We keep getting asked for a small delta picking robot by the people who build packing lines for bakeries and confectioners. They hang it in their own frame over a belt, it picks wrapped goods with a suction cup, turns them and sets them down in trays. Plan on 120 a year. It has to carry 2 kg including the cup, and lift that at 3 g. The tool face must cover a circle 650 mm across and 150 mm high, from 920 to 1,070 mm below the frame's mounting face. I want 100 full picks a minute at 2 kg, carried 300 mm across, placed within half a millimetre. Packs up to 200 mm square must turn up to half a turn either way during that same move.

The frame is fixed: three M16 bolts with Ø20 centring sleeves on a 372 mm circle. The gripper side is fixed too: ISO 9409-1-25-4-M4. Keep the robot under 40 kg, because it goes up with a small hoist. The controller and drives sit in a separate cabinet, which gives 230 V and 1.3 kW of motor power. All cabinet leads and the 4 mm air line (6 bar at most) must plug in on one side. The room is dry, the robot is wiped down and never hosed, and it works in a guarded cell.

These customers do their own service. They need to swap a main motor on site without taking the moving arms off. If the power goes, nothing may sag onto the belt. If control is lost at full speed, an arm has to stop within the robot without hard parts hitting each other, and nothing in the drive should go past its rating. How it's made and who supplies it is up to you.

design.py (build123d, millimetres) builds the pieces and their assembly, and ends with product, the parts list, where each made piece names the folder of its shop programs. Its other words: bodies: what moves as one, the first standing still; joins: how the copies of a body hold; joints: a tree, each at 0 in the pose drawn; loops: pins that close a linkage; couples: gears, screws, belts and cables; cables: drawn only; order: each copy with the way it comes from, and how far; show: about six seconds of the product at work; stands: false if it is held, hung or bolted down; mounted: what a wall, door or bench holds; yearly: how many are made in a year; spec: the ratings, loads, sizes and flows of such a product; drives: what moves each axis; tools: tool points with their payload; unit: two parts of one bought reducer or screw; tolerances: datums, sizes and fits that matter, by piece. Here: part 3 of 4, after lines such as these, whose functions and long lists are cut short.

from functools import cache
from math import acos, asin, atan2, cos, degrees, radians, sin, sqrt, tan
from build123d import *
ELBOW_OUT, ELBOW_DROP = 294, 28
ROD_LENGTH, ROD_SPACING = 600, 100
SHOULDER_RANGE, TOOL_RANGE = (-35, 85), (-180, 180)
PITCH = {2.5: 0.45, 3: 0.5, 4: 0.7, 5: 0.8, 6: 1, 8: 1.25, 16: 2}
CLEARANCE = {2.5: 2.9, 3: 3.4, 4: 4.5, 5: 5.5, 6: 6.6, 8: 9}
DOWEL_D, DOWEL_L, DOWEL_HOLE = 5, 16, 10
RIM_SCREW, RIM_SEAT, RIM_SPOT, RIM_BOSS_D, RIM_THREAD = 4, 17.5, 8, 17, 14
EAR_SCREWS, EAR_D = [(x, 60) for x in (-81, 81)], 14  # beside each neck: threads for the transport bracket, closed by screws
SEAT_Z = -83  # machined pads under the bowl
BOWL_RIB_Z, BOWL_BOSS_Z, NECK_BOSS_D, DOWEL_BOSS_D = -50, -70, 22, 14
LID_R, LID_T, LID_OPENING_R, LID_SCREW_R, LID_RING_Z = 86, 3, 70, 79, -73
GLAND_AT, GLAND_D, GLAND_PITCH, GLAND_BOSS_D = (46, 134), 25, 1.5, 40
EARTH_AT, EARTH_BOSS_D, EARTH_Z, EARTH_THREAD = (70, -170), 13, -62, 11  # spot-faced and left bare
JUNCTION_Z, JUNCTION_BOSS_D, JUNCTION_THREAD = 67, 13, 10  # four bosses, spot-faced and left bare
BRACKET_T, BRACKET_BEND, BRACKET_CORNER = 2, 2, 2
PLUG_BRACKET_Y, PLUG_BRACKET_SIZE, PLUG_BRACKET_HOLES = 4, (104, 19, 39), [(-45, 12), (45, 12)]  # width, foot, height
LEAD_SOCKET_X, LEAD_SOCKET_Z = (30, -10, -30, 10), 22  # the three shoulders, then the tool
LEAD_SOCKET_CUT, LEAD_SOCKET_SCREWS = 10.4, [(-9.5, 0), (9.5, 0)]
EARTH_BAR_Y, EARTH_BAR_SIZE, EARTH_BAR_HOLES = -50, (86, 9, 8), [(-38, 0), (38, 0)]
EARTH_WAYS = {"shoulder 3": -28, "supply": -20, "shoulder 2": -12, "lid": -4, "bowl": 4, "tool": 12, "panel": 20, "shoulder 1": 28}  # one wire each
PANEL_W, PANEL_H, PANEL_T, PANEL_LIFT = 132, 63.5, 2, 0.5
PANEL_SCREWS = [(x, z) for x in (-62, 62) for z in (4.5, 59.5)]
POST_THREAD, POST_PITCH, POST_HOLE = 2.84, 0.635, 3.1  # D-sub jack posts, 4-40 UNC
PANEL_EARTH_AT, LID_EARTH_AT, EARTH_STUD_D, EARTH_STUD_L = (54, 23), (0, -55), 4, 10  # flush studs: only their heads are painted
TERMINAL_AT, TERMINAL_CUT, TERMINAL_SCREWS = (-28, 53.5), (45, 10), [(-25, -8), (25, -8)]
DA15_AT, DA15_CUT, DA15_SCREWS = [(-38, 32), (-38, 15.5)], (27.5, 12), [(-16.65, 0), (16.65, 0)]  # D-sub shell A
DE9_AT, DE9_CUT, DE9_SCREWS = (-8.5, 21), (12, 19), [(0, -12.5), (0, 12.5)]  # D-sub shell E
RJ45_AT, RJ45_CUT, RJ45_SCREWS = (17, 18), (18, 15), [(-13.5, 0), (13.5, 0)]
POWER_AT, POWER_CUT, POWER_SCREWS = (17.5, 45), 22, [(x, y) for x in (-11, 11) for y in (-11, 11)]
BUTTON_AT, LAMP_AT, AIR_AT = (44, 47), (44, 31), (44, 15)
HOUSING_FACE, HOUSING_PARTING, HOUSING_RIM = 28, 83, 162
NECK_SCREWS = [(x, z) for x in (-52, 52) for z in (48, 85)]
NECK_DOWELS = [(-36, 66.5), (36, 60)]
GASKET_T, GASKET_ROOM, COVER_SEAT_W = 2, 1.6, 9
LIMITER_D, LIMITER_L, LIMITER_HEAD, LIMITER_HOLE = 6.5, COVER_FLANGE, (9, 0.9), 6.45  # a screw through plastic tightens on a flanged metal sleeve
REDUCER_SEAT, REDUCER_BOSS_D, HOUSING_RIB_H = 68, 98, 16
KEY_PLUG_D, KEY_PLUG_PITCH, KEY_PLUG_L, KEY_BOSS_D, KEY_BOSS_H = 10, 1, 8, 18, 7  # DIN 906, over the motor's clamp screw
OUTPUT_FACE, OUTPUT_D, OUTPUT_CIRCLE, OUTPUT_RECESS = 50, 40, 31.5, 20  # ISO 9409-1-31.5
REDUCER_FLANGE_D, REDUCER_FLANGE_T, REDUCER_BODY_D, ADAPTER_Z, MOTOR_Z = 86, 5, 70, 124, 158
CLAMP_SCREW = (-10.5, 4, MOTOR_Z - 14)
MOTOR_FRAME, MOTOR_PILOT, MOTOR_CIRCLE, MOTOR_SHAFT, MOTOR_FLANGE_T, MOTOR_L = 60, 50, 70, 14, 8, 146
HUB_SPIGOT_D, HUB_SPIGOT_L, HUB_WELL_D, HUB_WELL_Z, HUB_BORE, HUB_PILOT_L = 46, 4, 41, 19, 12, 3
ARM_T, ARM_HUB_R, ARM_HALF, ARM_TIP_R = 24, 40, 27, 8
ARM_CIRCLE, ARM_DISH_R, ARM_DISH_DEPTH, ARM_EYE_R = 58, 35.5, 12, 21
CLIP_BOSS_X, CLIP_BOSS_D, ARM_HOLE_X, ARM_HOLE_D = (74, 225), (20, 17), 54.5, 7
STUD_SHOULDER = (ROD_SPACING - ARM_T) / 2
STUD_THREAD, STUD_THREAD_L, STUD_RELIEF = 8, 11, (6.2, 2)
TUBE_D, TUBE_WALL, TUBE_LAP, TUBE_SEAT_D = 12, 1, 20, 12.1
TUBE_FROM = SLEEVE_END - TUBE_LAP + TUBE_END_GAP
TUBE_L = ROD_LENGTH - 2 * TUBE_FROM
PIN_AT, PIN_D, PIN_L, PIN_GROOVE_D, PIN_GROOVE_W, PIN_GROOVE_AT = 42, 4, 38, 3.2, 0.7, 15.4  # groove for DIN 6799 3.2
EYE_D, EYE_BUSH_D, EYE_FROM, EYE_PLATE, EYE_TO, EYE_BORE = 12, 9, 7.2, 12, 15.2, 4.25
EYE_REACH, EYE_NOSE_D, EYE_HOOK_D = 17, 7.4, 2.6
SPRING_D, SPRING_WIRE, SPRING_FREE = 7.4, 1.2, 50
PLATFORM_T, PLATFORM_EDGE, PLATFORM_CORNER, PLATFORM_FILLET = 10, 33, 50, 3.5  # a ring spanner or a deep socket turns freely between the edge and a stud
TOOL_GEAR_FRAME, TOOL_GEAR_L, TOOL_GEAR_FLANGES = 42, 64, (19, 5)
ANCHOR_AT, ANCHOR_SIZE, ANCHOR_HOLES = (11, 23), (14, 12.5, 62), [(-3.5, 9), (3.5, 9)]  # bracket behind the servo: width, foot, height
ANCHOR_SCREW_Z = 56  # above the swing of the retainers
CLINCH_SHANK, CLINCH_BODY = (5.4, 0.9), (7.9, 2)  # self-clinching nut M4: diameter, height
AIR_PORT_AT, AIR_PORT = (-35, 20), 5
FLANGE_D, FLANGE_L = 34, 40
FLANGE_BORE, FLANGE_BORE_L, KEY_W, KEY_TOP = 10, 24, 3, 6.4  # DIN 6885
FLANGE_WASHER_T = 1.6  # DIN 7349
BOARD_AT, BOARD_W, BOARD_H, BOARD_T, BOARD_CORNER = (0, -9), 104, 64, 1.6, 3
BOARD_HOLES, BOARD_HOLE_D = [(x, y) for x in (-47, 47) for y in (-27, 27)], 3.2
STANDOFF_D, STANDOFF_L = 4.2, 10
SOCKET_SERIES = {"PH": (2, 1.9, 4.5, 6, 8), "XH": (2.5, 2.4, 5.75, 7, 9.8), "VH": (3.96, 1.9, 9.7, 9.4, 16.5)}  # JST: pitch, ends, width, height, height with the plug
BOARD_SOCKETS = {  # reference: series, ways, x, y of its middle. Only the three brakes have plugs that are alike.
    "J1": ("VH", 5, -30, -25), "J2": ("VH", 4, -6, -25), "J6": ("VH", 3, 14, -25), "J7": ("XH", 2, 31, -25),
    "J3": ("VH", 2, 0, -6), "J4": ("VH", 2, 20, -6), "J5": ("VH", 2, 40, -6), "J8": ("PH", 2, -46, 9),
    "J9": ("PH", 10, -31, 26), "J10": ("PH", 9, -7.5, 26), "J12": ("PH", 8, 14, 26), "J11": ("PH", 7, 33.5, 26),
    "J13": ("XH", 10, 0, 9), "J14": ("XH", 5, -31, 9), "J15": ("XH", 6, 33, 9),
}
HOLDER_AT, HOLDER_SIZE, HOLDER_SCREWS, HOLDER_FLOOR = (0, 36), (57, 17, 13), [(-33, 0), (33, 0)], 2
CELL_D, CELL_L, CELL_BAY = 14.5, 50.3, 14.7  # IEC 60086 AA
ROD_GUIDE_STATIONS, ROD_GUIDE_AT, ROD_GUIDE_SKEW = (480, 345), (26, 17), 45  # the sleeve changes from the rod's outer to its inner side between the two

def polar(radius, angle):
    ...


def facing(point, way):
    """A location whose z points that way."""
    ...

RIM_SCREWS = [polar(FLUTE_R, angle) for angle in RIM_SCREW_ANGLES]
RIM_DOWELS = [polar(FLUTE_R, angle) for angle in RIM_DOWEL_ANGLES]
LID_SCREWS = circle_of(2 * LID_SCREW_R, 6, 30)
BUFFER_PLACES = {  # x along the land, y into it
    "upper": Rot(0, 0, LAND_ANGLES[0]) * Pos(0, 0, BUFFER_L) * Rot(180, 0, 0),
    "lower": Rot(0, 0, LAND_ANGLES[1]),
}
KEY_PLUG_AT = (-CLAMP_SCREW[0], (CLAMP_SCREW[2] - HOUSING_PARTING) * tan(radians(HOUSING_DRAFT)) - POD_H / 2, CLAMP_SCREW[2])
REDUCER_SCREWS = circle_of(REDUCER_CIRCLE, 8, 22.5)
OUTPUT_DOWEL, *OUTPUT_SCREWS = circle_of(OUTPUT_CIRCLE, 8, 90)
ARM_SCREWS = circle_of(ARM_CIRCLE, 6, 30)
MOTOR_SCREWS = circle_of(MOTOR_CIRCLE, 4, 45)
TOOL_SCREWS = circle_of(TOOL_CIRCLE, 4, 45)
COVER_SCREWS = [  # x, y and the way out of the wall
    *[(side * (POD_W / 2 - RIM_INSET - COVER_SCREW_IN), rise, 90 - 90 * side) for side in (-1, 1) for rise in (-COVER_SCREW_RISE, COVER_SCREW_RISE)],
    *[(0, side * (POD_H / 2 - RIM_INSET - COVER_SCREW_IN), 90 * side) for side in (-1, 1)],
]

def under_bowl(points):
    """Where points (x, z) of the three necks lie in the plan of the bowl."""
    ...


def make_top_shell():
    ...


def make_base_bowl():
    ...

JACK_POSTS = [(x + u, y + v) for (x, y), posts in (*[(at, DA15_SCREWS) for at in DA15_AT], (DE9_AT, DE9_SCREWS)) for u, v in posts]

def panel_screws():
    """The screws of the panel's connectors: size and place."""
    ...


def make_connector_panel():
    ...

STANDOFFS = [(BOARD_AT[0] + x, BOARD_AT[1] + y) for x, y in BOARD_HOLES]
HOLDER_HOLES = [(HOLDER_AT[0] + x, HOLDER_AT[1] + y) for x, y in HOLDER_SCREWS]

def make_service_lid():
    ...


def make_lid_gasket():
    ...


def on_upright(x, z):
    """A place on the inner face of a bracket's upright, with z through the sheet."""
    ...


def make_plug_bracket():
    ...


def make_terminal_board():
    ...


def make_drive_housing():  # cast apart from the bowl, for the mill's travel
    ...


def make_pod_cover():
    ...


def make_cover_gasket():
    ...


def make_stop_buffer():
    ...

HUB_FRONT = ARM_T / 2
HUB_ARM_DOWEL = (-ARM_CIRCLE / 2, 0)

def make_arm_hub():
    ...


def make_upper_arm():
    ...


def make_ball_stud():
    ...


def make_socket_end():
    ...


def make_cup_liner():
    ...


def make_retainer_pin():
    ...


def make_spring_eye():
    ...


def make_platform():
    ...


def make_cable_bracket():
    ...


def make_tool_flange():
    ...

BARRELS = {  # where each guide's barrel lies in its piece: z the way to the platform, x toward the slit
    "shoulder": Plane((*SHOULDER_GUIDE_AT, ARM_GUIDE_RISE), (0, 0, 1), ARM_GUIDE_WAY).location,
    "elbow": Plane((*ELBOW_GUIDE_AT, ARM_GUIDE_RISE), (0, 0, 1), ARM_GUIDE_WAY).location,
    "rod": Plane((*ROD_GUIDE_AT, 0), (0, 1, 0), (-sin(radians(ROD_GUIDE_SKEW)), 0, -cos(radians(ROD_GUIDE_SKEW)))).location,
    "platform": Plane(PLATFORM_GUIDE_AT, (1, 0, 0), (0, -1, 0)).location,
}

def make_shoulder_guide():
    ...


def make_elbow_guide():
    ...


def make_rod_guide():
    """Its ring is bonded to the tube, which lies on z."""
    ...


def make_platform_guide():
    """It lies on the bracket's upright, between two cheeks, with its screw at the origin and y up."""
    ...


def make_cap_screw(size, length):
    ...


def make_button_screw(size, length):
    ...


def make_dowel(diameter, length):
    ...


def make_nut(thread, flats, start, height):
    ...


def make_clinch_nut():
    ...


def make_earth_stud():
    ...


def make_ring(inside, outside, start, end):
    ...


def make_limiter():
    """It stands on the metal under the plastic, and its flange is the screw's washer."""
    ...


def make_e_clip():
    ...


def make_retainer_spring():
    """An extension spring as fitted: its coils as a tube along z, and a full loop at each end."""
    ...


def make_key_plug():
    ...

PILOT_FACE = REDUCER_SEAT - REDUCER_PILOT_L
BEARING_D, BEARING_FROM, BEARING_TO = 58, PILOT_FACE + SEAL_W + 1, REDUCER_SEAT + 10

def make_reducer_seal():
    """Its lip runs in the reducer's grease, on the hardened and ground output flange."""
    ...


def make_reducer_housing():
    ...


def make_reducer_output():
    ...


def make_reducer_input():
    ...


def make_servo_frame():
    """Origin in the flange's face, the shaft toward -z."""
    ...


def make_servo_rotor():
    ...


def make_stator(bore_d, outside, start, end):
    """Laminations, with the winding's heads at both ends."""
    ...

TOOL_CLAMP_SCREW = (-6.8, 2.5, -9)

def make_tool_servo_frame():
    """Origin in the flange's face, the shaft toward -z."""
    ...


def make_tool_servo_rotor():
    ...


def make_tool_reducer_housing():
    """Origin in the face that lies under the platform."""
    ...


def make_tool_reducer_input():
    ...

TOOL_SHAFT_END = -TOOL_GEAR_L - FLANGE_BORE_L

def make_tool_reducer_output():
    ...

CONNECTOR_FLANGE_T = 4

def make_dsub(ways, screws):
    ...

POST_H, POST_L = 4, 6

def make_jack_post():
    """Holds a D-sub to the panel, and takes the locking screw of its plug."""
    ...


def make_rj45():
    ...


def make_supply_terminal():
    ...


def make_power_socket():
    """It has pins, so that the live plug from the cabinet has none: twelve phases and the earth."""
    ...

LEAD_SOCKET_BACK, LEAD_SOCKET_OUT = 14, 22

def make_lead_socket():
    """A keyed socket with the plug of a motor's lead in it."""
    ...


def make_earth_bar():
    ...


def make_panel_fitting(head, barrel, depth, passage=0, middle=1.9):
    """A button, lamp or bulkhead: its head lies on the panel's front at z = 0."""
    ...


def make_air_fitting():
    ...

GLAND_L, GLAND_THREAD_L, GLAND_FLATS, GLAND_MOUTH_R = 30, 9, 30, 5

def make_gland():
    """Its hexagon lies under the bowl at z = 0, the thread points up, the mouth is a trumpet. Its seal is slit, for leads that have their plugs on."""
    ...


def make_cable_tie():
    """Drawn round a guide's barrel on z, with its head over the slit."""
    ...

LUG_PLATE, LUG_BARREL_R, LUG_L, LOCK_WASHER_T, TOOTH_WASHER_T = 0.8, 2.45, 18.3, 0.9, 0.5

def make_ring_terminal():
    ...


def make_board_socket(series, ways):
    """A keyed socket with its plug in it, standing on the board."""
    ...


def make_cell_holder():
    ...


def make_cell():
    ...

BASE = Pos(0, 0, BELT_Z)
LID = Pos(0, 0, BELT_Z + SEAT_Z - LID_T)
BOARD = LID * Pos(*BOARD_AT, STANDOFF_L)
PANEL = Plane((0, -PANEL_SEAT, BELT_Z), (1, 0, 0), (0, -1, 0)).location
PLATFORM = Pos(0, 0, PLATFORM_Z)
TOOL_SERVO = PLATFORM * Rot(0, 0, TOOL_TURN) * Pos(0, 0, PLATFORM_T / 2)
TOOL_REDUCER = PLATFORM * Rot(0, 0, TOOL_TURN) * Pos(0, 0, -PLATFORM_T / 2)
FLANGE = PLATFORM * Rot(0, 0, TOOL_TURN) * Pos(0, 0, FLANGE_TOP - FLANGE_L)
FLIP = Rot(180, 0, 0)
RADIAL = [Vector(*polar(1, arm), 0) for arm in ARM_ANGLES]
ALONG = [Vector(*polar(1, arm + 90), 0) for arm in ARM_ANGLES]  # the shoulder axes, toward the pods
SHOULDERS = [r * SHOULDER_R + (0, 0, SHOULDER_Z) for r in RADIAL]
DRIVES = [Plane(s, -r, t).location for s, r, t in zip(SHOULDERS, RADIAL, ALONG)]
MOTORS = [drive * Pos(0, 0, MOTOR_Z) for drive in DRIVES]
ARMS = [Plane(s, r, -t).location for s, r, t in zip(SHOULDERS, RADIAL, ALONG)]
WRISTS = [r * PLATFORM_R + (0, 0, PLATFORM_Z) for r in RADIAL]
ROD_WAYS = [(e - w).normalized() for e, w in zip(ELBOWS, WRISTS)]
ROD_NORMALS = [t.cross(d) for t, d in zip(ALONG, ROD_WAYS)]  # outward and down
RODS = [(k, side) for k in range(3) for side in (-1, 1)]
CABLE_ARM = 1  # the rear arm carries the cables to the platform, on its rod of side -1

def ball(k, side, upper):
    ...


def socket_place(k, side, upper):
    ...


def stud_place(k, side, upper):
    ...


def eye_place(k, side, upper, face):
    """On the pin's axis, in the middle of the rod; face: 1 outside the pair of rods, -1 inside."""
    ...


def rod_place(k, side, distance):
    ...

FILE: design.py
ENDS = [(k, side, upper) for k, side in RODS for upper in (False, True)]
LINKS = [(k, upper, face) for k in range(3) for upper in (False, True) for face in (-1, 1)]
SPRING_IN_EYE = Pos(EYE_REACH, 0, (EYE_PLATE + EYE_TO) / 2) * Rot(0, 90, 0)
CLIP_PLACES = [Pos(x, 0, ARM_T / 2) for x in CLIP_BOSS_X]
EARTH = BASE * Pos(*EARTH_AT, EARTH_Z)
EARTH_STUDS = [(PANEL * Pos(*PANEL_EARTH_AT, PANEL_T) * FLIP * Rot(0, 0, -90), PANEL_T), (LID * Pos(*LID_EARTH_AT), LID_T)]  # place, and the sheet's thickness
EARTH_SEATS = [EARTH * Rot(0, 0, 90), *[place * Pos(0, 0, sheet) for place, sheet in EARTH_STUDS]]  # bowl, panel, lid: bare metal, one lug on each
LUGS = [seat * Pos(0, 0, TOOTH_WASHER_T) for seat in EARTH_SEATS]
PLUG_BRACKET = BASE * Pos(0, PLUG_BRACKET_Y, JUNCTION_Z) * FLIP
LEAD_SOCKETS = [PLUG_BRACKET * on_upright(x, LEAD_SOCKET_Z) for x in LEAD_SOCKET_X]
EARTH_BAR = BASE * Pos(0, EARTH_BAR_Y, JUNCTION_Z) * FLIP
ANCHOR = TOOL_SERVO * Pos(*ANCHOR_AT)
COVER_SEATS = [drive * Pos(x, y, HOUSING_RIM) for drive in DRIVES for x, y, _ in COVER_SCREWS]
ON_LIMITER = Pos(0, 0, LIMITER_L + LIMITER_HEAD[1])
SHOULDER_GUIDE, ELBOW_GUIDE = (ARMS[CABLE_ARM] * place for place in CLIP_PLACES)
ROD_GUIDES = [rod_place(CABLE_ARM, -1, distance) * Rot(0, turn, 0) for distance, turn in zip(ROD_GUIDE_STATIONS, (0, 180))]
PLATFORM_GUIDE = ANCHOR * Plane((0, BRACKET_T, ANCHOR_SCREW_Z), (-1, 0, 0), (0, 1, 0)).location
GRIPS = [SHOULDER_GUIDE * BARRELS["shoulder"], ELBOW_GUIDE * BARRELS["elbow"], ROD_GUIDES[0] * BARRELS["rod"], ROD_GUIDES[1] * BARRELS["rod"] * FLIP, PLATFORM_GUIDE * BARRELS["platform"]]
CLAMP_DOWN = Rot(0, 0, 180)  # a reducer is fitted with the way to its clamp screw over the plug in the housing
BLANKS = [(k, side, n) for k in range(3) for side in (1, -1) for n in range(len(CLIP_BOSS_X)) if (k, side) != (CABLE_ARM, 1)]  # the guides' threads that are not used


def board_sockets(series, ways):
    socket = make_board_socket(series, ways)
    return [BOARD * Pos(x, y, BOARD_T) * socket for *kind, x, y in BOARD_SOCKETS.values() if kind == [series, ways]]


if __name__ == "__main__":
    housing, cover, gasket, key_plug = make_drive_housing(), make_pod_cover(), make_cover_gasket(), make_key_plug()
    buffer, limiter = make_stop_buffer(), make_limiter()

    reducer_housing, reducer_output, reducer_input = make_reducer_housing(), make_reducer_output(), make_reducer_input()
    output_bearing, seal = make_ring(OUTPUT_D + 0.04, BEARING_D, BEARING_FROM, BEARING_TO - 0.2), make_reducer_seal()
    servo_frame, servo_rotor, servo_stator = make_servo_frame(), make_servo_rotor(), make_stator(31, 52, 22, 72)
    front_bearing, rear_bearing = make_ring(15, 35, 2, 12.95), make_ring(12, 32, 80.05, 90)
    brake, encoder = make_ring(12.4, 50, 95, 121), make_ring(8.4, 44, 124, 139)
    hub, arm, stud, dowel = make_arm_hub(), make_upper_arm(), make_ball_stud(), make_dowel(DOWEL_D, DOWEL_L)
    socket, liner, pin, e_clip = make_socket_end(), make_cup_liner(), make_retainer_pin(), make_e_clip()
    eye, spring = make_spring_eye(), make_retainer_spring()
    tube = make_ring(TUBE_D - 2 * TUBE_WALL, TUBE_D, 0, TUBE_L)
    da15, standoff, rod_guide, tie = make_dsub(15, DA15_SCREWS), make_ring(3, STANDOFF_D, 0, STANDOFF_L), make_rod_guide(), make_cable_tie()
    lead_socket, panel_nut = make_lead_socket(), make_nut(12, 14, -PANEL_T, -3)
    post, lug, earth_stud = make_jack_post(), make_ring_terminal(), make_earth_stud()
    tooth_washer, lock_washer, earth_nut = make_ring(4.3, 8, 0, TOOTH_WASHER_T), make_ring(4.1, 7.6, 0, LOCK_WASHER_T), make_nut(4, 7, 0, 3.2)
    cap, button = make_cap_screw, make_button_screw
    assembly = Compound(children=[
        BASE * make_base_bowl(),  # Base bowl-1
        BASE * make_top_shell(),  # Top shell-1
        *[BASE * Pos(x, y, RIM_SEAT) * cap(RIM_SCREW, 30) for x, y in RIM_SCREWS],  # Rim screw
        *[BASE * Pos(x, y, -DOWEL_L / 2) * dowel for x, y in RIM_DOWELS],  # Rim dowel
        PANEL * make_connector_panel(),  # Connector panel-1
        *[PANEL * Pos(x, z, PANEL_T) * button(3, 8) for x, z in PANEL_SCREWS],  # Panel screw
        *[PANEL * Pos(*place, PANEL_T) * button(2.5, 6) for size, place in panel_screws() if size == 2.5],  # Connector screw
        *[PANEL * Pos(*place, PANEL_T) * button(3, 6) for size, place in panel_screws() if size == 3],  # Jack screw
        *[PANEL * Pos(*place, PANEL_T) * post for place in JACK_POSTS],  # Jack post
        *[PANEL * Pos(*place) * da15 for place in DA15_AT],  # Encoder connector
        PANEL * Pos(*DE9_AT) * Rot(0, 0, 90) * make_dsub(9, DE9_SCREWS),  # Brake connector-1
        PANEL * Pos(*RJ45_AT) * make_rj45(),  # Tool encoder jack-1
        PANEL * Pos(*TERMINAL_AT) * make_supply_terminal(),  # Supply terminal-1
        PANEL * Pos(*POWER_AT) * make_power_socket(),  # Motor power socket-1
        PANEL * Pos(*BUTTON_AT, PANEL_T) * make_panel_fitting(14, 12, 22, middle=-0.5),  # Brake release button-1
        PANEL * Pos(*LAMP_AT, PANEL_T) * make_panel_fitting(14, 12, 20),  # Power lamp-1
        *[PANEL * Pos(*place, PANEL_T) * Rot(0, 0, turn) * panel_nut for place, turn in ((BUTTON_AT, 0), (LAMP_AT, 30))],  # Panel nut
        PANEL * Pos(*AIR_AT, PANEL_T) * make_panel_fitting(12, 10, 26, 4.2),  # Air bulkhead-1
        PANEL * Pos(*AIR_AT, PANEL_T) * Rot(0, 0, 30) * make_nut(10, 12, -PANEL_T, -3),  # Bulkhead nut-1
        PLUG_BRACKET * make_plug_bracket(),  # Plug bracket-1
        *[PLUG_BRACKET * Pos(x, y, BRACKET_T) * button(4, 10) for x, y in PLUG_BRACKET_HOLES],  # Plug bracket screw
        *[place * lead_socket for place in LEAD_SOCKETS],  # Motor lead socket
        *[place * Pos(x, y, BRACKET_T) * button(2.5, 6) for place in LEAD_SOCKETS for x, y in LEAD_SOCKET_SCREWS],  # Lead socket screw
        EARTH_BAR * make_earth_bar(),  # Earth bar-1
        *[EARTH_BAR * Pos(x, y, EARTH_BAR_SIZE[2]) * cap(4, 16) for x, y in EARTH_BAR_HOLES],  # Earth bar screw
        LID * make_service_lid(),  # Service lid-1
        LID * Pos(0, 0, LID_T + GASKET_ROOM - GASKET_T) * make_lid_gasket(),  # Lid gasket-1
        *[LID * Pos(x, y) * FLIP * button(4, 12) for x, y in LID_SCREWS],  # Lid screw
        *[LID * Pos(x, y) * standoff for x, y in STANDOFFS],  # Standoff
        BOARD * make_terminal_board(),  # Terminal board-1
        *[BOARD * Pos(x, y, BOARD_T) * button(3, 6) for x, y in BOARD_HOLES],  # Board screw
        *board_sockets("VH", 2),  # Two way VH socket
        *board_sockets("VH", 3),  # Three way VH socket
        *board_sockets("VH", 4),  # Four way VH socket
        *board_sockets("VH", 5),  # Five way VH socket
        *board_sockets("XH", 2),  # Two way XH socket
        *board_sockets("XH", 5),  # Five way XH socket
        *board_sockets("XH", 6),  # Six way XH socket
        *board_sockets("XH", 10),  # Ten way XH socket
        *board_sockets("PH", 2),  # Two way PH socket
        *board_sockets("PH", 7),  # Seven way PH socket
        *board_sockets("PH", 8),  # Eight way PH socket
        *board_sockets("PH", 9),  # Nine way PH socket
        *board_sockets("PH", 10),  # Ten way PH socket
        LID * Pos(*HOLDER_AT, LID_T) * make_cell_holder(),  # Cell holder-1
        LID * Pos(HOLDER_AT[0] - CELL_L / 2, HOLDER_AT[1], LID_T + HOLDER_FLOOR + CELL_D / 2) * Rot(0, 90, 0) * make_cell(),  # Backup cell-1
        *[LID * Pos(x, y, LID_T + HOLDER_FLOOR) * button(3, 5) for x, y in HOLDER_HOLES],  # Holder screw
        *[place * earth_stud for place, _ in EARTH_STUDS],  # Earth stud
        *[seat * tooth_washer for seat in EARTH_SEATS],  # Earth tooth washer
        *[place * lug for place in LUGS],  # Earth terminal
        *[place * Pos(0, 0, LUG_PLATE) * lock_washer for place in LUGS],  # Earth washer
        LUGS[0] * Pos(0, 0, LUG_PLATE + LOCK_WASHER_T) * button(4, 10),  # Earth screw-1
        *[place * Pos(0, 0, LUG_PLATE + LOCK_WASHER_T) * earth_nut for place in LUGS[1:]],  # Earth nut
        BASE * Pos(*GLAND_AT, SEAT_Z) * make_gland(),  # Cable gland-1
        *[BASE * Pos(x, y, SEAT_Z) * FLIP * button(4, 8) for x, y in under_bowl(EAR_SCREWS)],  # Ear screw
        *[drive * housing for drive in DRIVES],  # Drive housing
        *[BASE * Pos(x, y, BOWL_BOSS_Z) * cap(8, 25) for x, y in under_bowl(NECK_SCREWS)],  # Neck screw
        *[BASE * Pos(x, y, SEAT_Z - DOWEL_L / 2) * dowel for x, y in under_bowl(NECK_DOWELS)],  # Neck dowel
        *[drive * cover for drive in DRIVES],  # Pod cover
        *[drive * Pos(0, 0, HOUSING_RIM) * gasket for drive in DRIVES],  # Cover gasket
        *[seat * limiter for seat in COVER_SEATS],  # Cover limiter
        *[seat * ON_LIMITER * cap(4, 16) for seat in COVER_SEATS],  # Cover screw
        *[drive * Pos(0, 0, HOUSING_FACE) * BUFFER_PLACES["upper"] * buffer for drive in DRIVES],  # Upper stop buffer
        *[drive * Pos(0, 0, HOUSING_FACE) * BUFFER_PLACES["lower"] * buffer for drive in DRIVES],  # Lower stop buffer
        *[drive * facing(KEY_PLUG_AT, (0, -1, 0)) * Pos(0, 0, -0.7) * key_plug for drive in DRIVES],  # Key hole plug
        *[drive * CLAMP_DOWN * reducer_housing for drive in DRIVES],  # Reducer housing
        *[drive * Pos(0, 0, PILOT_FACE) * seal for drive in DRIVES],  # Reducer output seal
        *[drive * output_bearing for drive in DRIVES],  # Reducer output bearing
        *[drive * reducer_output for drive in DRIVES],  # Reducer output flange
        *[drive * CLAMP_DOWN * reducer_input for drive in DRIVES],  # Reducer sun shaft
        *[drive * Pos(x, y, REDUCER_SEAT + REDUCER_FLANGE_T) * cap(4, 16) for drive in DRIVES for x, y in REDUCER_SCREWS],  # Reducer screw
        *[drive * CLAMP_DOWN * facing(CLAMP_SCREW, (0, 1, 0)) * cap(4, 12) for drive in DRIVES],  # Clamp screw
        *[motor * servo_frame for motor in MOTORS],  # Servo frame
        *[motor * servo_stator for motor in MOTORS],  # Servo stator
        *[motor * CLAMP_DOWN * servo_rotor for motor in MOTORS],  # Servo rotor
        *[motor * front_bearing for motor in MOTORS],  # Servo front bearing
        *[motor * rear_bearing for motor in MOTORS],  # Servo rear bearing
        *[motor * brake for motor in MOTORS],  # Servo brake
        *[motor * encoder for motor in MOTORS],  # Servo encoder
        *[motor * Pos(x, y, MOTOR_FLANGE_T) * cap(5, 16) for motor in MOTORS for x, y in MOTOR_SCREWS],  # Servo screw
        *[drive * hub for drive in DRIVES],  # Arm hub
        *[drive * Pos(x, y, HUB_WELL_Z) * FLIP * cap(5, 40) for drive in DRIVES for x, y in OUTPUT_SCREWS],  # Hub screw
        *[drive * Pos(*OUTPUT_DOWEL, OUTPUT_FACE - DOWEL_L / 2) * dowel for drive in DRIVES],  # Hub dowel
        *[drive * Pos(*HUB_ARM_DOWEL, HUB_FRONT - DOWEL_L / 2) * dowel for drive in DRIVES],  # Arm dowel
        *[place * arm for place in ARMS],  # Upper arm
        *[place * Pos(x, y, ARM_T / 2 - ARM_DISH_DEPTH) * cap(6, 25) for place in ARMS for x, y in ARM_SCREWS],  # Arm screw
        SHOULDER_GUIDE * make_shoulder_guide(),  # Shoulder cable guide-1
        ELBOW_GUIDE * make_elbow_guide(),  # Elbow cable guide-1
        *[place * limiter for place in (SHOULDER_GUIDE, ELBOW_GUIDE, PLATFORM_GUIDE)],  # Guide limiter
        *[place * ON_LIMITER * button(4, 12) for place in (SHOULDER_GUIDE, ELBOW_GUIDE)],  # Arm guide screw
        *[ARMS[k] * Rot(90 - 90 * side, 0, 0) * CLIP_PLACES[n] * button(4, 10) for k, side, n in BLANKS],  # Blanking screw
        *[stud_place(k, side, True) * stud for k, side in RODS],  # Elbow ball stud
        *[stud_place(k, side, False) * stud for k, side in RODS],  # Platform ball stud
        *[rod_place(k, side, TUBE_FROM) * tube for k, side in RODS],  # Rod tube
        *[socket_place(*end) * socket for end in ENDS],  # Socket end
        *[socket_place(*end) * Rot(0, 90, 0) * liner for end in ENDS],  # Cup liner
        *[eye_place(*end, 1) * pin for end in ENDS],  # Retainer pin
        *[eye_place(k, side, upper, face) * eye for k, upper, face in LINKS for side in (-1, 1)],  # Spring eye
        *[eye_place(k, side, upper, face) * Pos(0, 0, PIN_GROOVE_AT + 0.05) * e_clip for k, upper, face in LINKS for side in (-1, 1)],  # Pin clip
        *[eye_place(k, -1, upper, face) * SPRING_IN_EYE * spring for k, upper, face in LINKS],  # Retainer spring
        *[place * rod_guide for place in ROD_GUIDES],  # Rod cable guide
        *[place * tie for place in GRIPS],  # Cable tie
        PLATFORM * make_platform(),  # Platform-1
        PLATFORM * Pos(*AIR_PORT_AT, PLATFORM_T / 2) * make_air_fitting(),  # Air fitting-1
        ANCHOR * make_cable_bracket(),  # Cable bracket-1
        *[ANCHOR * Pos(x, y, BRACKET_T) * button(3, 8) for x, y in ANCHOR_HOLES],  # Cable bracket screw
        PLATFORM_GUIDE * make_platform_guide(),  # Platform cable guide-1
        PLATFORM_GUIDE * Pos(0, 0, -BRACKET_T) * FLIP * make_clinch_nut(),  # Cable bracket nut-1
        PLATFORM_GUIDE * ON_LIMITER * button(4, 10),  # Platform guide screw-1
        TOOL_SERVO * make_tool_servo_frame(),  # Tool servo frame-1
        TOOL_SERVO * make_stator(20.8, 35, 9, 41),  # Tool servo stator-1
        TOOL_SERVO * make_tool_servo_rotor(),  # Tool servo rotor-1
        TOOL_SERVO * make_ring(8.4, 32, 50, 58),  # Tool servo encoder-1
        TOOL_REDUCER * make_tool_reducer_housing(),  # Tool reducer housing-1
        TOOL_REDUCER * make_tool_reducer_input(),  # Tool reducer sun shaft-1
        TOOL_REDUCER * make_tool_reducer_output(),  # Tool reducer output shaft-1
        *[TOOL_REDUCER * Pos(x, y, -TOOL_GEAR_FLANGES[0]) * FLIP * cap(4, 35) for x, y in TOOL_SCREWS],  # Tool drive screw
        TOOL_REDUCER * facing(TOOL_CLAMP_SCREW, (0, 1, 0)) * cap(3, 8),  # Tool clamp screw-1
        FLANGE * make_tool_flange(),  # Tool flange-1
        FLANGE * Pos(0, 0, FLANGE_L - FLANGE_BORE_L) * FLIP * make_ring(4.3, 12, 0, FLANGE_WASHER_T),  # Flange washer-1
        FLANGE * Pos(0, 0, FLANGE_L - FLANGE_BORE_L - FLANGE_WASHER_T) * FLIP * cap(4, 12),  # Flange screw, thread lock-1
    ])


# ---------------------------------------------------------------- product


def made(folder, material, finish, **more):
    return {"folder": folder, "material": material, "finish": finish, **more}


def bought(name, material, finish, grams, **more):
    return {"bought": name, "material": material, "finish": finish, "grams": grams, **more}


def threads(size, places, start, end, male=False, pitch=None):
    return [{"male": male, "d": size, "pitch": pitch or PITCH[size], "from": [x, y, start], "to": [x, y, end]} for x, y in places]


def clamp_thread(seat, size, length):
    return [{"male": False, "d": size, "pitch": PITCH[size], "from": [seat[0], -0.5, seat[2]], "to": [seat[0], -length, seat[2]]}]


def copies(name, k, each):
    """The k-th set of so many copies."""
    return [f"{name}-{k * each + n + 1}" for n in range(each)]


def one(name, k):
    return f"{name}-{k + 1}"


def point(place, *local):
    return list((place * Pos(*local)).position) if local else list(place.position)


def way(place, *local):
    return list((place * Pos(*local)).position - place.position)


WHITE, BLACK, ANODISED, BLACK_PLASTIC = "#f2f2f2 paint", "#1b1b1b paint", "#1b1b1b anodised", "black plastic"
REDUCER = "planetary reducer size 64, 30:1, two stages, sealed flange output on a crossed roller bearing, 55 N m rated, 165 N m peak, 3 arcmin"
SERVO = "AC servo motor 60 frame, 230 V 400 W, 1.27 N m, 3000 rpm, with 24 V brake 1.3 N m and 17 bit absolute encoder"
TOOL_GEAR = "planetary reducer 42 square, 10:1, input flange with a 30 register and plain holes on 46, keyed shaft on sealed bearings, 5 N m rated, 10 N m peak"
TOOL_MOTOR = "AC servo motor 40 frame, face-mounted (IM B14, four M4 on 46), 230 V 100 W, 0.32 N m, 3000 rpm, with 17 bit absolute encoder"
BUTTON, LAMP, BULKHEAD = "panel push button 12 mm, momentary, recessed, 2 A", "panel lamp 12 mm, LED, 24 V", "push-in bulkhead union M10, 4 mm tube, 10 bar"
LIMITER = bought(f"flanged compression limiter for M4, knurled, {CLEARANCE[4]} x {LIMITER_D} x {LIMITER_L}, flange {LIMITER_HEAD[0]}", "brass", "nickel", 1)
CENTRE = [(0, 0)]
WAYS = dict(enumerate(("Two", "Three", "Four", "Five", "Six", "Seven", "Eight", "Nine", "Ten"), 2))
SOCKET_NAMES = {reference: f"{WAYS[ways]} way {series} socket" for reference, (series, ways, _, _) in BOARD_SOCKETS.items()}
SOCKET_AMPS = {"PH": 2, "XH": 3, "VH": 10}

# The screws of drives, arms and platform and the ball studs go in with medium thread lock; the studs are tightened to 12 N m.
# The screws of the pod covers go in dry, since thread lock cracks PC-ABS. They and the cable guides' screws are tightened to 2 N m on their limiters.
# The belt, the necks, the panel and the reducers' seats are closed with flange sealant. The robot works in a dry room and is wiped, not hosed.
PIECES = {
    "Base bowl": made("base_bowl", "aluminium A356", WHITE),
    "Top shell": made("top_shell", "aluminium A356", WHITE),
    "Connector panel": made("connector_panel", "aluminium 5052-H32", WHITE),
    "Service lid": made("service_lid", "aluminium 5052-H32", WHITE),
    "Lid gasket": made("lid_gasket", "rubber EPDM", "black rubber"),
    "Plug bracket": made("plug_bracket", "aluminium 5052-H32", "aluminium"),
    "Terminal board": made("terminal_board", "FR4", "green plastic"),
    "Drive housing": made("drive_housing", "aluminium A356", WHITE),
    "Pod cover": made("pod_cover", "PC-ABS", "#f2f2f2 plastic"),
    "Cover gasket": made("cover_gasket", "rubber EPDM", "black rubber"),
    "Upper stop buffer": made("stop_buffer", "TPU", "black rubber"),
    "Lower stop buffer": made("stop_buffer", "TPU", "black rubber"),
    "Arm hub": made("arm_hub", "aluminium 7075-T6", ANODISED),
    "Upper arm": made("upper_arm", "aluminium 7075-T6", ANODISED),
    "Elbow ball stud": made("ball_stud", "stainless steel 420", "blackened steel", threads=threads(STUD_THREAD, CENTRE, STUD_SHOULDER + STUD_RELIEF[1], STUD_SHOULDER + STUD_THREAD_L, True)),
    "Platform ball stud": made("ball_stud", "stainless steel 420", "steel", threads=threads(STUD_THREAD, CENTRE, STUD_SHOULDER + STUD_RELIEF[1], STUD_SHOULDER + STUD_THREAD_L, True)),
    "Socket end": made("socket_end", "aluminium 6061-T6", "aluminium"),
    "Cup liner": made("cup_liner", "acetal (POM)", BLACK_PLASTIC),
    "Retainer pin": made("retainer_pin", "stainless steel 303", "stainless steel"),
    "Spring eye": made("spring_eye", "acetal (POM)", "#55575a plastic"),
    "Platform": made("platform", "aluminium 7075-T6", "#6f7173 anodised"),
    "Cable bracket": made("cable_bracket", "stainless steel 304", "stainless steel"),
    **{f"{name} cable guide": made(f"{name.lower()}_guide", "PA12", BLACK_PLASTIC) for name in ("Shoulder", "Elbow", "Rod", "Platform")},
    "Tool flange": made("tool_flange", "aluminium 7075-T6", ANODISED),
    "Rod tube": bought(f"carbon fibre tube 12 x 10, roll-wrapped, sold cut to {TUBE_L:g}", "carbon fibre", BLACK_PLASTIC, 27),
    "Retainer spring": bought(f"extension spring {SPRING_WIRE} x {SPRING_D}, free length {SPRING_FREE}, 2 N/mm, full loops, stainless", "stainless steel 304", "#55575a steel", 6),
    "Key hole plug": bought("taper screw plug DIN906 M10x1, steel, hexagon socket 5", "mild steel S235", WHITE, 3.9, threads=threads(KEY_PLUG_D, CENTRE, 0, -KEY_PLUG_L, True, KEY_PLUG_PITCH)),
    "Reducer housing": bought(REDUCER, "aluminium", "aluminium", 620, threads=threads(5, MOTOR_SCREWS, MOTOR_Z, MOTOR_Z - 11)),
    "Reducer output seal": bought(REDUCER, "rubber NBR", "black rubber", 10),
    "Reducer output bearing": bought(REDUCER, "steel", "steel", 160),
    "Reducer output flange": bought(REDUCER, "steel", "steel", 610, threads=threads(5, OUTPUT_SCREWS, OUTPUT_FACE, OUTPUT_FACE + 11)),
    "Reducer sun shaft": bought(REDUCER, "steel", "steel", 110, threads=clamp_thread(CLAMP_SCREW, 4, 12)),
    "Servo frame": bought(SERVO, "aluminium", BLACK, 430),
    "Servo stator": bought(SERVO, "steel", "copper", 520),
    "Servo rotor": bought(SERVO, "steel", "steel", 370),
    "Servo front bearing": bought(SERVO, "steel", "steel", 45),
    "Servo rear bearing": bought(SERVO, "steel", "steel", 37),
    "Servo brake": bought(SERVO, "steel", "blackened steel", 260),
    "Servo encoder": bought(SERVO, "PBT", "green plastic", 38),
    "Tool servo frame": bought(TOOL_MOTOR, "aluminium", BLACK, 130, threads=threads(4, TOOL_SCREWS, 0, 8)),
    "Tool servo stator": bought(TOOL_MOTOR, "steel", "copper", 150),
    "Tool servo rotor": bought(TOOL_MOTOR, "steel", "steel", 95),
    "Tool servo encoder": bought(TOOL_MOTOR, "PBT", "green plastic", 15),
    "Tool reducer housing": bought(TOOL_GEAR, "aluminium", BLACK, 200),
    "Tool reducer sun shaft": bought(TOOL_GEAR, "steel", "steel", 30, threads=clamp_thread(TOOL_CLAMP_SCREW, 3, 9)),
    "Tool reducer output shaft": bought(TOOL_GEAR, "steel", "steel", 120, threads=threads(4, CENTRE, TOOL_SHAFT_END, TOOL_SHAFT_END + 12)),
    "Encoder connector": bought("D-sub socket 15 ways, tapped flange, 5 A", "PBT", BLACK_PLASTIC, 12, threads=threads(POST_THREAD, DA15_SCREWS, 0, -CONNECTOR_FLANGE_T, False, POST_PITCH)),
    "Brake connector": bought("D-sub socket 9 ways, tapped flange, 5 A", "PBT", BLACK_PLASTIC, 9, threads=threads(POST_THREAD, [(y, x) for x, y in DE9_SCREWS], 0, -CONNECTOR_FLANGE_T, False, POST_PITCH)),
    "Jack post": bought("D-sub jack post 4-40 UNC, hexagon 4.75", "brass", "nickel", 0.8, threads=threads(POST_THREAD, CENTRE, 0, -POST_L, True, POST_PITCH)),
    "Tool encoder jack": bought("RJ45 panel jack, shielded, tapped ears", "PBT", BLACK_PLASTIC, 10, threads=threads(3, RJ45_SCREWS, 0, -CONNECTOR_FLANGE_T)),
    "Supply terminal": bought("panel header 8 ways, 5.08 pitch, 12 A, tapped flange", "PA6", BLACK_PLASTIC, 12, threads=threads(2.5, TERMINAL_SCREWS, 0, -CONNECTOR_FLANGE_T)),
    "Motor power socket": bought("circular flange connector size 20, 12 pins and a leading earth pin, 400 V 10 A", "zinc", BLACK, 32, threads=threads(2.5, POWER_SCREWS, 0, -CONNECTOR_FLANGE_T)),
    "Motor lead socket": bought("panel socket with plug, 3 pins and a leading earth pin, 4.2 pitch, 600 V 9 A, tapped flange, in four codings", "PA6", "white plastic", 6,
                                threads=threads(2.5, LEAD_SOCKET_SCREWS, 0, -CONNECTOR_FLANGE_T)),
    "Earth bar": bought("earth bar, 8 ways of 4 mm2, tinned brass", "brass", "tin", 46),
    "Brake release button": bought(BUTTON, "aluminium", BLACK, 6, threads=threads(12, CENTRE, 0, -12, True, 0.75)),
    "Power lamp": bought(LAMP, "aluminium", BLACK, 6, threads=threads(12, CENTRE, 0, -12, True, 0.75)),
    "Panel nut": bought("panel nut M12 x 0.75", "brass", "nickel", 1.1, threads=threads(12, CENTRE, -PANEL_T, -PANEL_T - 3, False, 0.75)),
    "Air bulkhead": bought(BULKHEAD, "brass", BLACK, 11, threads=threads(10, CENTRE, 0, -12, True, 1)),
    "Bulkhead nut": bought("panel nut M10 x 1", "brass", "nickel", 1.1, threads=threads(10, CENTRE, -PANEL_T, -PANEL_T - 3, False, 1)),
    "Air fitting": bought("push-in pneumatic fitting M5, 4 mm tube, straight, 10 bar", "brass", "nickel", 7.7, threads=threads(5, CENTRE, 0, -4, True)),
    "Cable gland": bought("cable gland M25 x 1.5 with trumpet mouth, slit seal for three cables, nylon", "PA6", "light grey plastic", 21, threads=threads(GLAND_D, CENTRE, 0, GLAND_THREAD_L, True, GLAND_PITCH)),
    "Cover limiter": LIMITER,
    "Guide limiter": LIMITER,
    "Cable tie": bought("cable tie 3.6 x 140, nylon, 180 N", "PA6", BLACK_PLASTIC, 0.5, flexible=True),
    "Earth terminal": bought("insulated earth lug for M4, 1.5 mm2", "copper", "tin", 0.8),
    "Earth tooth washer": bought("toothed lock washer M4, DIN 6797 A, 4.3 x 8 x 0.5", "steel", "zinc steel", 0.1),
    "Earth washer": bought("spring lock washer M4, DIN 127 B, 4.1 x 7.6 x 0.9", "steel", "zinc steel", 0.2),
    "Earth stud": {"bought": f"STUD M{EARTH_STUD_D}x{EARTH_STUD_L}", "finish": WHITE},
    "Earth nut": {"bought": "ISO4032 M4"},
    "Cell holder": bought("battery holder 1 x AA with ears, leads", "PP", BLACK_PLASTIC, 6),
    "Backup cell": bought("lithium primary cell AA, 3.6 V 2.4 Ah", "steel", "#6a4c9c plastic", 18),
    **{SOCKET_NAMES[reference]: bought(f"JST {series} socket with plug, {ways} ways, {SOCKET_AMPS[series]} A", "PA6", "white plastic", round(0.08 * SOCKET_AMPS[series] * ways, 1))
       for reference, (series, ways, _, _) in BOARD_SOCKETS.items()},
    "Flange washer": bought("heavy washer DIN 7349 M4", "steel", "zinc steel", 1.2),
    "Cable bracket nut": bought("self-clinching nut M4, age-hardened stainless steel, made for annealed stainless sheet to 90 HRB", "stainless steel", "stainless steel", 0.7,
                                threads=threads(4, CENTRE, CLINCH_BODY[1], -CLINCH_SHANK[1])),
    "Standoff": {"bought": "STANDOFF M3x10"},
    "Pin clip": {"bought": "DIN6799 3.2"},
    **{name: {"bought": "ISO2338 5x16"} for name in ("Rim dowel", "Neck dowel", "Hub dowel", "Arm dowel")},
    **{name: {"bought": size, "finish": "blackened steel"} for name, size in {
        "Rim screw": "ISO4762 M4x30", "Neck screw": "ISO4762 M8x25", "Cover screw": "ISO4762 M4x16", "Reducer screw": "ISO4762 M4x16", "Servo screw": "ISO4762 M5x16",
        "Hub screw": "ISO4762 M5x40", "Arm screw": "ISO4762 M6x25", "Tool drive screw": "ISO4762 M4x35", "Flange screw, thread lock": "ISO4762 M4x12",
        "Clamp screw": "ISO4762 M4x12", "Tool clamp screw": "ISO4762 M3x8", "Arm guide screw": "ISO7380 M4x12", "Blanking screw": "ISO7380 M4x10",
        "Earth bar screw": "ISO4762 M4x16", "Ear screw": "ISO7380 M4x8"}.items()},
    **{name: {"bought": size, "finish": "stainless steel"} for name, size in {
        "Panel screw": "ISO7380 M3x8", "Connector screw": "ISO7380 M2.5x6", "Jack screw": "ISO7380 M3x6", "Board screw": "ISO7380 M3x6", "Holder screw": "ISO7380 M3x5",
        "Lid screw": "ISO7380 M4x12", "Earth screw": "ISO7380 M4x10", "Plug bracket screw": "ISO7380 M4x10", "Lead socket screw": "ISO7380 M2.5x6",
        "Cable bracket screw": "ISO7380 M3x8", "Platform guide screw": "ISO7380 M4x10"}.items()},
}

ARM = [f"arm {k + 1}" for k in range(3)]
ROTOR = [f"rotor {k + 1}" for k in range(3)]
SHOULDER = [f"shoulder {k + 1}" for k in range(3)]
ROD = {(k, side): f"rod {k + 1}{'a' if side < 0 else 'b'}" for k, side in RODS}
LINK = {(k, upper, face): f"{'upper' if upper else 'lower'} {'outer' if face > 0 else 'inner'} retainer {k + 1}" for k, upper, face in LINKS}
CABLE_ROD = ROD[CABLE_ARM, -1]
GUIDES = ["Shoulder cable guide-1", "Elbow cable guide-1", *copies("Rod cable guide", 0, 2), "Platform cable guide-1"]
SCREWED_GUIDES, TIES = [*GUIDES[:2], GUIDES[4]], copies("Cable tie", 0, len(GUIDES))
ARM_GUIDE_COPIES = [*GUIDES[:2], *TIES[:2], *copies("Guide limiter", 0, 2), *copies("Arm guide screw", 0, 2)]
BOARD_SOCKET_COPIES = [copy for name in dict.fromkeys(SOCKET_NAMES.values()) for copy in copies(name, 0, list(SOCKET_NAMES.values()).count(name))]
ANCHOR_COPIES = ["Cable bracket-1", "Cable bracket nut-1", *copies("Cable bracket screw", 0, 2), GUIDES[4], TIES[4], "Guide limiter-3", "Platform guide screw-1"]


def blanks(k, *sides):
    return [one("Blanking screw", n) for n, (arm, side, _) in enumerate(BLANKS) if arm == k and side in sides]


def end_copy(name, k, side, upper):
    return one(name, ENDS.index((k, side, upper)))


def link_copy(name, k, side, upper, face):
    return one(name, 2 * LINKS.index((k, upper, face)) + (side > 0))


BODIES = {"base": ["Base bowl-1"]}
for k in range(3):
    BODIES[ARM[k]] = [*[one(name, k) for name in ("Reducer output flange", "Arm hub", "Hub dowel", "Arm dowel", "Upper arm")], *blanks(k, 1, -1),
                      *copies("Hub screw", k, 7), *copies("Arm screw", k, 6), *copies("Elbow ball stud", k, 2), *(ARM_GUIDE_COPIES if k == CABLE_ARM else [])]
    BODIES[ROTOR[k]] = [one("Servo rotor", k), one("Reducer sun shaft", k), one("Clamp screw", k)]

for n, (k, side) in enumerate(RODS):
    BODIES[ROD[k, side]] = [one("Rod tube", n), *[end_copy(name, k, side, upper) for name in ("Socket end", "Cup liner", "Retainer pin") for upper in (False, True)],
                            *[link_copy("Pin clip", k, side, upper, face) for upper in (False, True) for face in (-1, 1)], *(GUIDES[2:4] + TIES[2:4] if ROD[k, side] == CABLE_ROD else [])]
for n, link in enumerate(LINKS):  # a retainer's spring keeps its length in work, and pulls with about 35 N; one body with its eyes
    BODIES[LINK[link]] = [*copies("Spring eye", n, 2), one("Retainer spring", n)]
BODIES["platform"] = ["Platform-1", "Air fitting-1", *copies("Platform ball stud", 0, 6), "Tool servo frame-1", "Tool servo stator-1", "Tool servo encoder-1", "Tool reducer housing-1",
                      *copies("Tool drive screw", 0, 4), *ANCHOR_COPIES]
BODIES["tool"] = ["Tool reducer output shaft-1", "Tool flange-1", "Flange washer-1", "Flange screw, thread lock-1"]
BODIES["tool rotor"] = ["Tool servo rotor-1", "Tool reducer sun shaft-1", "Tool clamp screw-1"]

JOINS = [
    *[[one("Rim dowel", n), "Base bowl-1", "press"] for n in range(2)],
    *[[name, "Service lid-1", "press"] for name in copies("Standoff", 0, 4)],
    ["Earth stud-1", "Connector panel-1", "press"], ["Earth stud-2", "Service lid-1", "press"], ["Cable bracket nut-1", "Cable bracket-1", "press"],
    *[[name, "Terminal board-1", "solder"] for name in BOARD_SOCKET_COPIES],
    ["Backup cell-1", "Cell holder-1", "snap"],
    *[[name, one("Drive housing", k), "press"] for k in range(3) for name in (*copies("Neck dowel", k, 2), one("Upper stop buffer", k), one("Lower stop buffer", k))],
    *[[one(name, k), one("Arm hub", k), "press"] for k in range(3) for name in ("Hub dowel", "Arm dowel")],
    *[[one("Servo rotor", k), one("Reducer sun shaft", k), "clamp"] for k in range(3)],
    ["Tool servo rotor-1", "Tool reducer sun shaft-1", "clamp"],
    *[[one("Rod tube", n // 2), one("Socket end", n), "glue"] for n in range(len(ENDS))],
    *[[one(name, n), one("Socket end", n), join] for n in range(len(ENDS)) for name, join in (("Cup liner", "snap"), ("Retainer pin", "press"))],
    *[[name, one("Retainer spring", n), "linked"] for n in range(len(LINKS)) for name in copies("Spring eye", n, 2)],
    *[[name, one("Pod cover", k), "press"] for k in range(3) for name in copies("Cover limiter", k, 6)],
    *[[one("Guide limiter", n), guide, "press"] for n, guide in enumerate(SCREWED_GUIDES)],
    *[[name, one("Rod tube", RODS.index((CABLE_ARM, -1))), "glue"] for name in GUIDES[2:4]],
    *[[name, guide, "tie"] for name, guide in zip(TIES, GUIDES)],
]

TOOL_AXIS = {"at": point(PLATFORM), "axis": [0, 0, 1]}
JOINTS = [
    *[{"name": SHOULDER[k], "type": "hinge", "on": "base", "moves": ARM[k], "at": list(SHOULDERS[k]), "axis": list(ALONG[k]), "range": list(SHOULDER_RANGE)} for k in range(3)],
    *[{"name": ROTOR[k], "type": "hinge", "on": "base", "moves": ROTOR[k], "at": point(MOTORS[k]), "axis": list(ALONG[k])} for k in range(3)],
    # The ball joints follow the shoulders; the retainers keep the rods from spinning. The cups are free to 57 degrees sideways:
    # the shoulders' whole ranges together ask for 55, and the workspace, inside which the controller keeps the platform, for 33.
    *[{"name": f"elbow {name[-2:]}", "type": "ball", "on": ARM[k], "moves": name, "at": list(ball(k, side, True)), "axis": list(ALONG[k])} for (k, side), name in ROD.items()],
    {"name": "platform ball", "type": "ball", "on": ROD[0, -1], "moves": "platform", "at": list(ball(0, -1, False)), "axis": list(ALONG[0])},
    *[{"name": name, "type": "hinge", "on": ROD[k, -1], "moves": name, "at": point(eye_place(k, -1, upper, face), 0, 0, EYE_PLATE), "axis": list(ROD_NORMALS[k])} for (k, upper, face), name in LINK.items()],
    {"name": "tool turn", "type": "hinge", "on": "platform", "moves": "tool", **TOOL_AXIS, "range": list(TOOL_RANGE)},
    {"name": "tool rotor", "type": "hinge", "on": "platform", "moves": "tool rotor", **TOOL_AXIS},
]
LOOPS = [
    *[{"between": ["platform", name], "type": "ball", "at": list(ball(k, side, False))} for (k, side), name in ROD.items() if name != ROD[0, -1]],
    *[{"between": [name, ROD[k, 1]], "at": point(eye_place(k, 1, upper, face), 0, 0, EYE_PLATE), "axis": list(ROD_NORMALS[k])} for (k, upper, face), name in LINK.items()],
]


def put(names, come_from=None, travel=None, **more):
    return {"put": [names] if isinstance(names, str) else names, **({"from": list(come_from), "travel": travel} if come_from else {}), **more}


def group(name, *steps):
    return {"group": name, "steps": list(steps)}


ABOVE, BELOW, FRONT, BEHIND = (0, 0, 1), (0, 0, -1), (0, -1, 0), (0, 1, 0)


def guide_group(n, come_from):
    return group(f"guide {n + 1}", put(SCREWED_GUIDES[n]), put(one("Guide limiter", n), come_from, 15))


def drive_steps(k):
    inside, outside = tuple(ALONG[k]), tuple(-ALONG[k])
    studs = copies("Elbow ball stud", k, 2)
    guides = [guide_group(0, outside), guide_group(1, outside), put("@guide 1", outside, 25), put("@guide 2", outside, 25), put(copies("Arm guide screw", 0, 2), outside, 40)]
    return [
        group(f"geared servo {k + 1}",
              put([one(name, k) for name in ("Reducer housing", "Reducer output seal", "Reducer output bearing", "Reducer output flange", "Reducer sun shaft")]),
              put([one(f"Servo {name}", k) for name in ("frame", "stator", "rotor", "front bearing", "rear bearing", "brake", "encoder")], inside, 40),
              put(copies("Servo screw", k, 4), inside, 150), put(one("Clamp screw", k), BELOW, 45)),
        group(f"hub {k + 1}", put(one("Arm hub", k)), put(one("Hub dowel", k), inside, 20), put(one("Arm dowel", k), outside, 20)),
        group(f"upper arm {k + 1}", put(one("Upper arm", k)), put(studs[0], outside, 20), put([studs[1], *blanks(k, -1)], inside, 20),
              *(guides if k == CABLE_ARM else [put(blanks(k, 1), outside, 20)])),
        group(f"drive {k + 1}",
              put(one("Drive housing", k)), put([one("Upper stop buffer", k), one("Lower stop buffer", k)], outside, 25), put(copies("Neck dowel", k, 2), ABOVE, 20),
              put(f"@geared servo {k + 1}", inside, 130), put(copies("Reducer screw", k, 8), inside, 250), put(one("Key hole plug", k), BELOW, 15),
              put(f"@hub {k + 1}", outside, 35), put(copies("Hub screw", k, 7), outside, 60),
              put(f"@upper arm {k + 1}", outside, 30), put(copies("Arm screw", k, 6), outside, 45)),
        put(f"@drive {k + 1}", BELOW, 30), put(copies("Neck screw", k, 4), ABOVE, 100),
    ]


def rod_steps(k, side):
    up, down, inward = tuple(ROD_WAYS[k]), tuple(-ROD_WAYS[k]), tuple(ALONG[k] * -side)
    ends = lambda name: [end_copy(name, k, side, upper) for upper in (False, True)]
    guides = [put(GUIDES[2], up, 110), put(GUIDES[3], down, 330)] if ROD[k, side] == CABLE_ROD else []
    return [
        group(ROD[k, side], put(one("Rod tube", RODS.index((k, side)))), *guides, put(ends("Socket end")[0], down, 30), put(ends("Socket end")[1], up, 30),
              put(ends("Cup liner"), inward, 20), put(ends("Retainer pin"), tuple(ROD_NORMALS[k]), 40)),
        put("@" + ROD[k, side], tuple(ALONG[k] * side), 20),
    ]


def retainer_steps(n, k, upper, face):
    eyes, clips = copies("Spring eye", n, 2), copies("Pin clip", n, 2)
    return [
        put(eyes, path=[list(ROD_NORMALS[k] * (40 if face > 0 else -15)), list(ROD_WAYS[k] * (-120 if upper else 120))]), put(clips[0], tuple(-ALONG[k]), 8), put(clips[1], tuple(ALONG[k]), 8),
        put(one("Retainer spring", n), in_place="opened"),  # hooked into its eyes on the bench, and stretched onto the pins with them
    ]


def cover_steps(k):
    outward = tuple(ALONG[k])
    return [
        group(f"cover {k + 1}", put(one("Pod cover", k)), put(copies("Cover limiter", k, 6), outward, 100)),
        put(one("Cover gasket", k), outward, 140), put(f"@cover {k + 1}", outward, 140), put(copies("Cover screw", k, 6), outward, 100),
    ]


def earth_steps(n, fastener, come_from, travel):
    return [put(name, come_from, travel) for name in (one("Earth tooth washer", n), one("Earth terminal", n), one("Earth washer", n), fastener)]


ORDER = [
    put("Base bowl-1"), put(copies("Ear screw", 0, 6), BELOW, 15),
    *[step for k in range(3) for step in drive_steps(k)],
    put("Cable gland-1", BELOW, 15), put(copies("Rim dowel", 0, 2), ABOVE, 20), *earth_steps(0, "Earth screw-1", ABOVE, 80),
    group("panel", put("Connector panel-1"), put("Earth stud-1", FRONT, 15), *earth_steps(1, "Earth nut-1", BEHIND, 15),
          put([*copies("Encoder connector", 0, 2), "Brake connector-1", "Tool encoder jack-1", "Supply terminal-1", "Motor power socket-1"], BEHIND, 15),
          put([*copies("Connector screw", 0, 6), *copies("Jack screw", 0, 2), *copies("Jack post", 0, len(JACK_POSTS))], FRONT, 15),
          put(["Brake release button-1", "Power lamp-1", "Air bulkhead-1"], FRONT, 35), put([*copies("Panel nut", 0, 2), "Bulkhead nut-1"], BEHIND, 35)),
    group("lead sockets", put("Plug bracket-1"), put(copies("Motor lead socket", 0, 4), FRONT, 45), put(copies("Lead socket screw", 0, 8), BEHIND, 30)),
    # The top shell is wired on the bench. The leads from the bowl are plugged into it afterwards, through the lid's opening.
    group("top", put("Top shell-1"), put("@panel", FRONT, 45), put(copies("Panel screw", 0, 4), FRONT, 20),
          put("@lead sockets", BELOW, 70), put(copies("Plug bracket screw", 0, 2), BELOW, 80), put("Earth bar-1", BELOW, 70), put(copies("Earth bar screw", 0, 2), BELOW, 80)),
    put("@top", ABOVE, 30), put(copies("Rim screw", 0, len(RIM_SCREWS)), ABOVE, 90),
    group("board", put("Terminal board-1"), put(BOARD_SOCKET_COPIES, ABOVE, 10)),
    group("lid", put("Service lid-1"), put([*copies("Standoff", 0, 4), "Earth stud-2"], BELOW, 15),
          *earth_steps(2, "Earth nut-2", ABOVE, 15), put("@board", ABOVE, 15), put(copies("Board screw", 0, 4), ABOVE, 20),
          put("Cell holder-1", ABOVE, 25), put(copies("Holder screw", 0, 2), ABOVE, 25), put("Backup cell-1", ABOVE, 25)),
    put("Lid gasket-1", BELOW, 15), put("@lid", BELOW, 40), put(copies("Lid screw", 0, 6), BELOW, 20),
    *[step for k in range(3) for step in cover_steps(k)],
    group("platform", put("Platform-1"),
          *[put(one("Platform ball stud", n), tuple(ALONG[k] * side), 20) for n, (k, side) in enumerate(RODS)], put("Air fitting-1", ABOVE, 15),
          put(["Tool reducer housing-1", "Tool reducer sun shaft-1", "Tool reducer output shaft-1"], BELOW, 15),
          put([f"Tool servo {name}-1" for name in ("frame", "stator", "rotor", "encoder")], ABOVE, 35), put(copies("Tool drive screw", 0, 4), BELOW, 110),
          put("Tool clamp screw-1", way(TOOL_REDUCER, *BEHIND), 60),
          group("cable bracket", put("Cable bracket-1"), put("Cable bracket nut-1", way(TOOL_SERVO, *FRONT), 10)),
          put("@cable bracket", ABOVE, 70), put(copies("Cable bracket screw", 0, 2), ABOVE, 70),
          guide_group(2, way(TOOL_SERVO, *BEHIND)), put("@guide 3", way(TOOL_SERVO, *BEHIND), 30), put("Platform guide screw-1", way(TOOL_SERVO, *BEHIND), 20),
          put("Tool flange-1", BELOW, 30), put("Flange washer-1", BELOW, 25), put("Flange screw, thread lock-1", BELOW, 35)),
    put("@platform", BELOW, 50),
    *[step for k, side in RODS for step in rod_steps(k, side)],
    *[step for n, link in enumerate(LINKS) for step in retainer_steps(n, *link)],
    put(TIES, in_place="tied"),
]


def shoulder_angles(x, y, drop):
    """The shoulders' values that bring the platform so far from where it is drawn."""
    values, arm_length = {}, sqrt(ELBOW_OUT**2 + ELBOW_DROP**2)
    for k in range(3):
        reach = WRISTS[k] + (x, y, -drop) - SHOULDERS[k]
        out, down = reach.dot(RADIAL[k]), -reach.Z
        open_by = acos((arm_length**2 + reach.length**2 - ROD_LENGTH**2) / (2 * arm_length * sqrt(out**2 + down**2)))
        values[SHOULDER[k]] = round(degrees(atan2(down, out) - open_by - atan2(ELBOW_DROP, ELBOW_OUT)), 1)
    return values


PICKS = [((-250, -90, 90), 0), ((-250, -90, 200), 0), ((-250, -90, 90), 0), ((250, 60, 90), 180), ((250, 60, 200), 180), ((250, 60, 90), 180),
         ((-40, 280, 90), -90), ((-40, 280, 190), -90), ((-40, 280, 90), -90), ((60, -260, 90), 90), ((60, -260, 200), 90), ((0, 0, 0), 0)]
SHOW = [{"move": {**shoulder_angles(*place), "tool turn": angle}, "seconds": 0.35 if n and place[:2] == PICKS[n - 1][0][:2] else 0.7} for n, (place, angle) in enumerate(PICKS)]


def at(body, place, local, heading):
    return [body, point(place, *local), way(place, *heading)]


def cable(diameter, finish, *through):
    return {"d": diameter, "finish": finish, "through": list(through)}


def at_board(reference):
    series, _, x, y = BOARD_SOCKETS[reference]
    return at("base", BOARD, (x, y, BOARD_T + SOCKET_SERIES[series][-1]), ABOVE)


def service_loop(reference):
    """High over a socket of the board, so that the lid can be let down to unplug it."""
    *_, x, y = BOARD_SOCKETS[reference]
    return at("base", BASE, (BOARD_AT[0] + x, BOARD_AT[1] + y - 25, LOOP_Z), FRONT)


def at_lug(n, heading):
    """heading: 1 out of the barrel, -1 into it."""
    return at("base", LUGS[n], (LUG_L, 0, LUG_BARREL_R), (heading, 0, 0))


def into_panel(place, depth):
    return at("base", PANEL, (*place, -depth), ABOVE)


def from_power_socket(angle):
    x, y = polar(5.5, angle)
    return at("base", PANEL, (POWER_AT[0] + x, POWER_AT[1] + y, -20), BELOW)


def at_earth_bar(name, side, heading):
    """side: 1 toward the lead sockets, -1 toward the panel; heading: 1 out of the bar, -1 into it."""
    return at("base", EARTH_BAR, (EARTH_WAYS[name], -side * EARTH_BAR_SIZE[1] / 2, EARTH_BAR_SIZE[2] / 2), (0, -side * heading, 0))


def into_lead_socket(n, up):
    return at("base", LEAD_SOCKETS[n], (-up, 0, -LEAD_SOCKET_BACK), ABOVE)


def from_lead_plug(n, swing=0):
    """Out of a motor lead's plug, and round to the side on which its motor lies."""
    out = [at("base", LEAD_SOCKETS[n], (0, 0, LEAD_SOCKET_OUT), ABOVE)]
    return out + [at("base", BASE, (LEAD_SOCKET_X[n] + 40 * swing, 66, 38), (swing, 0, 0))] if swing else out
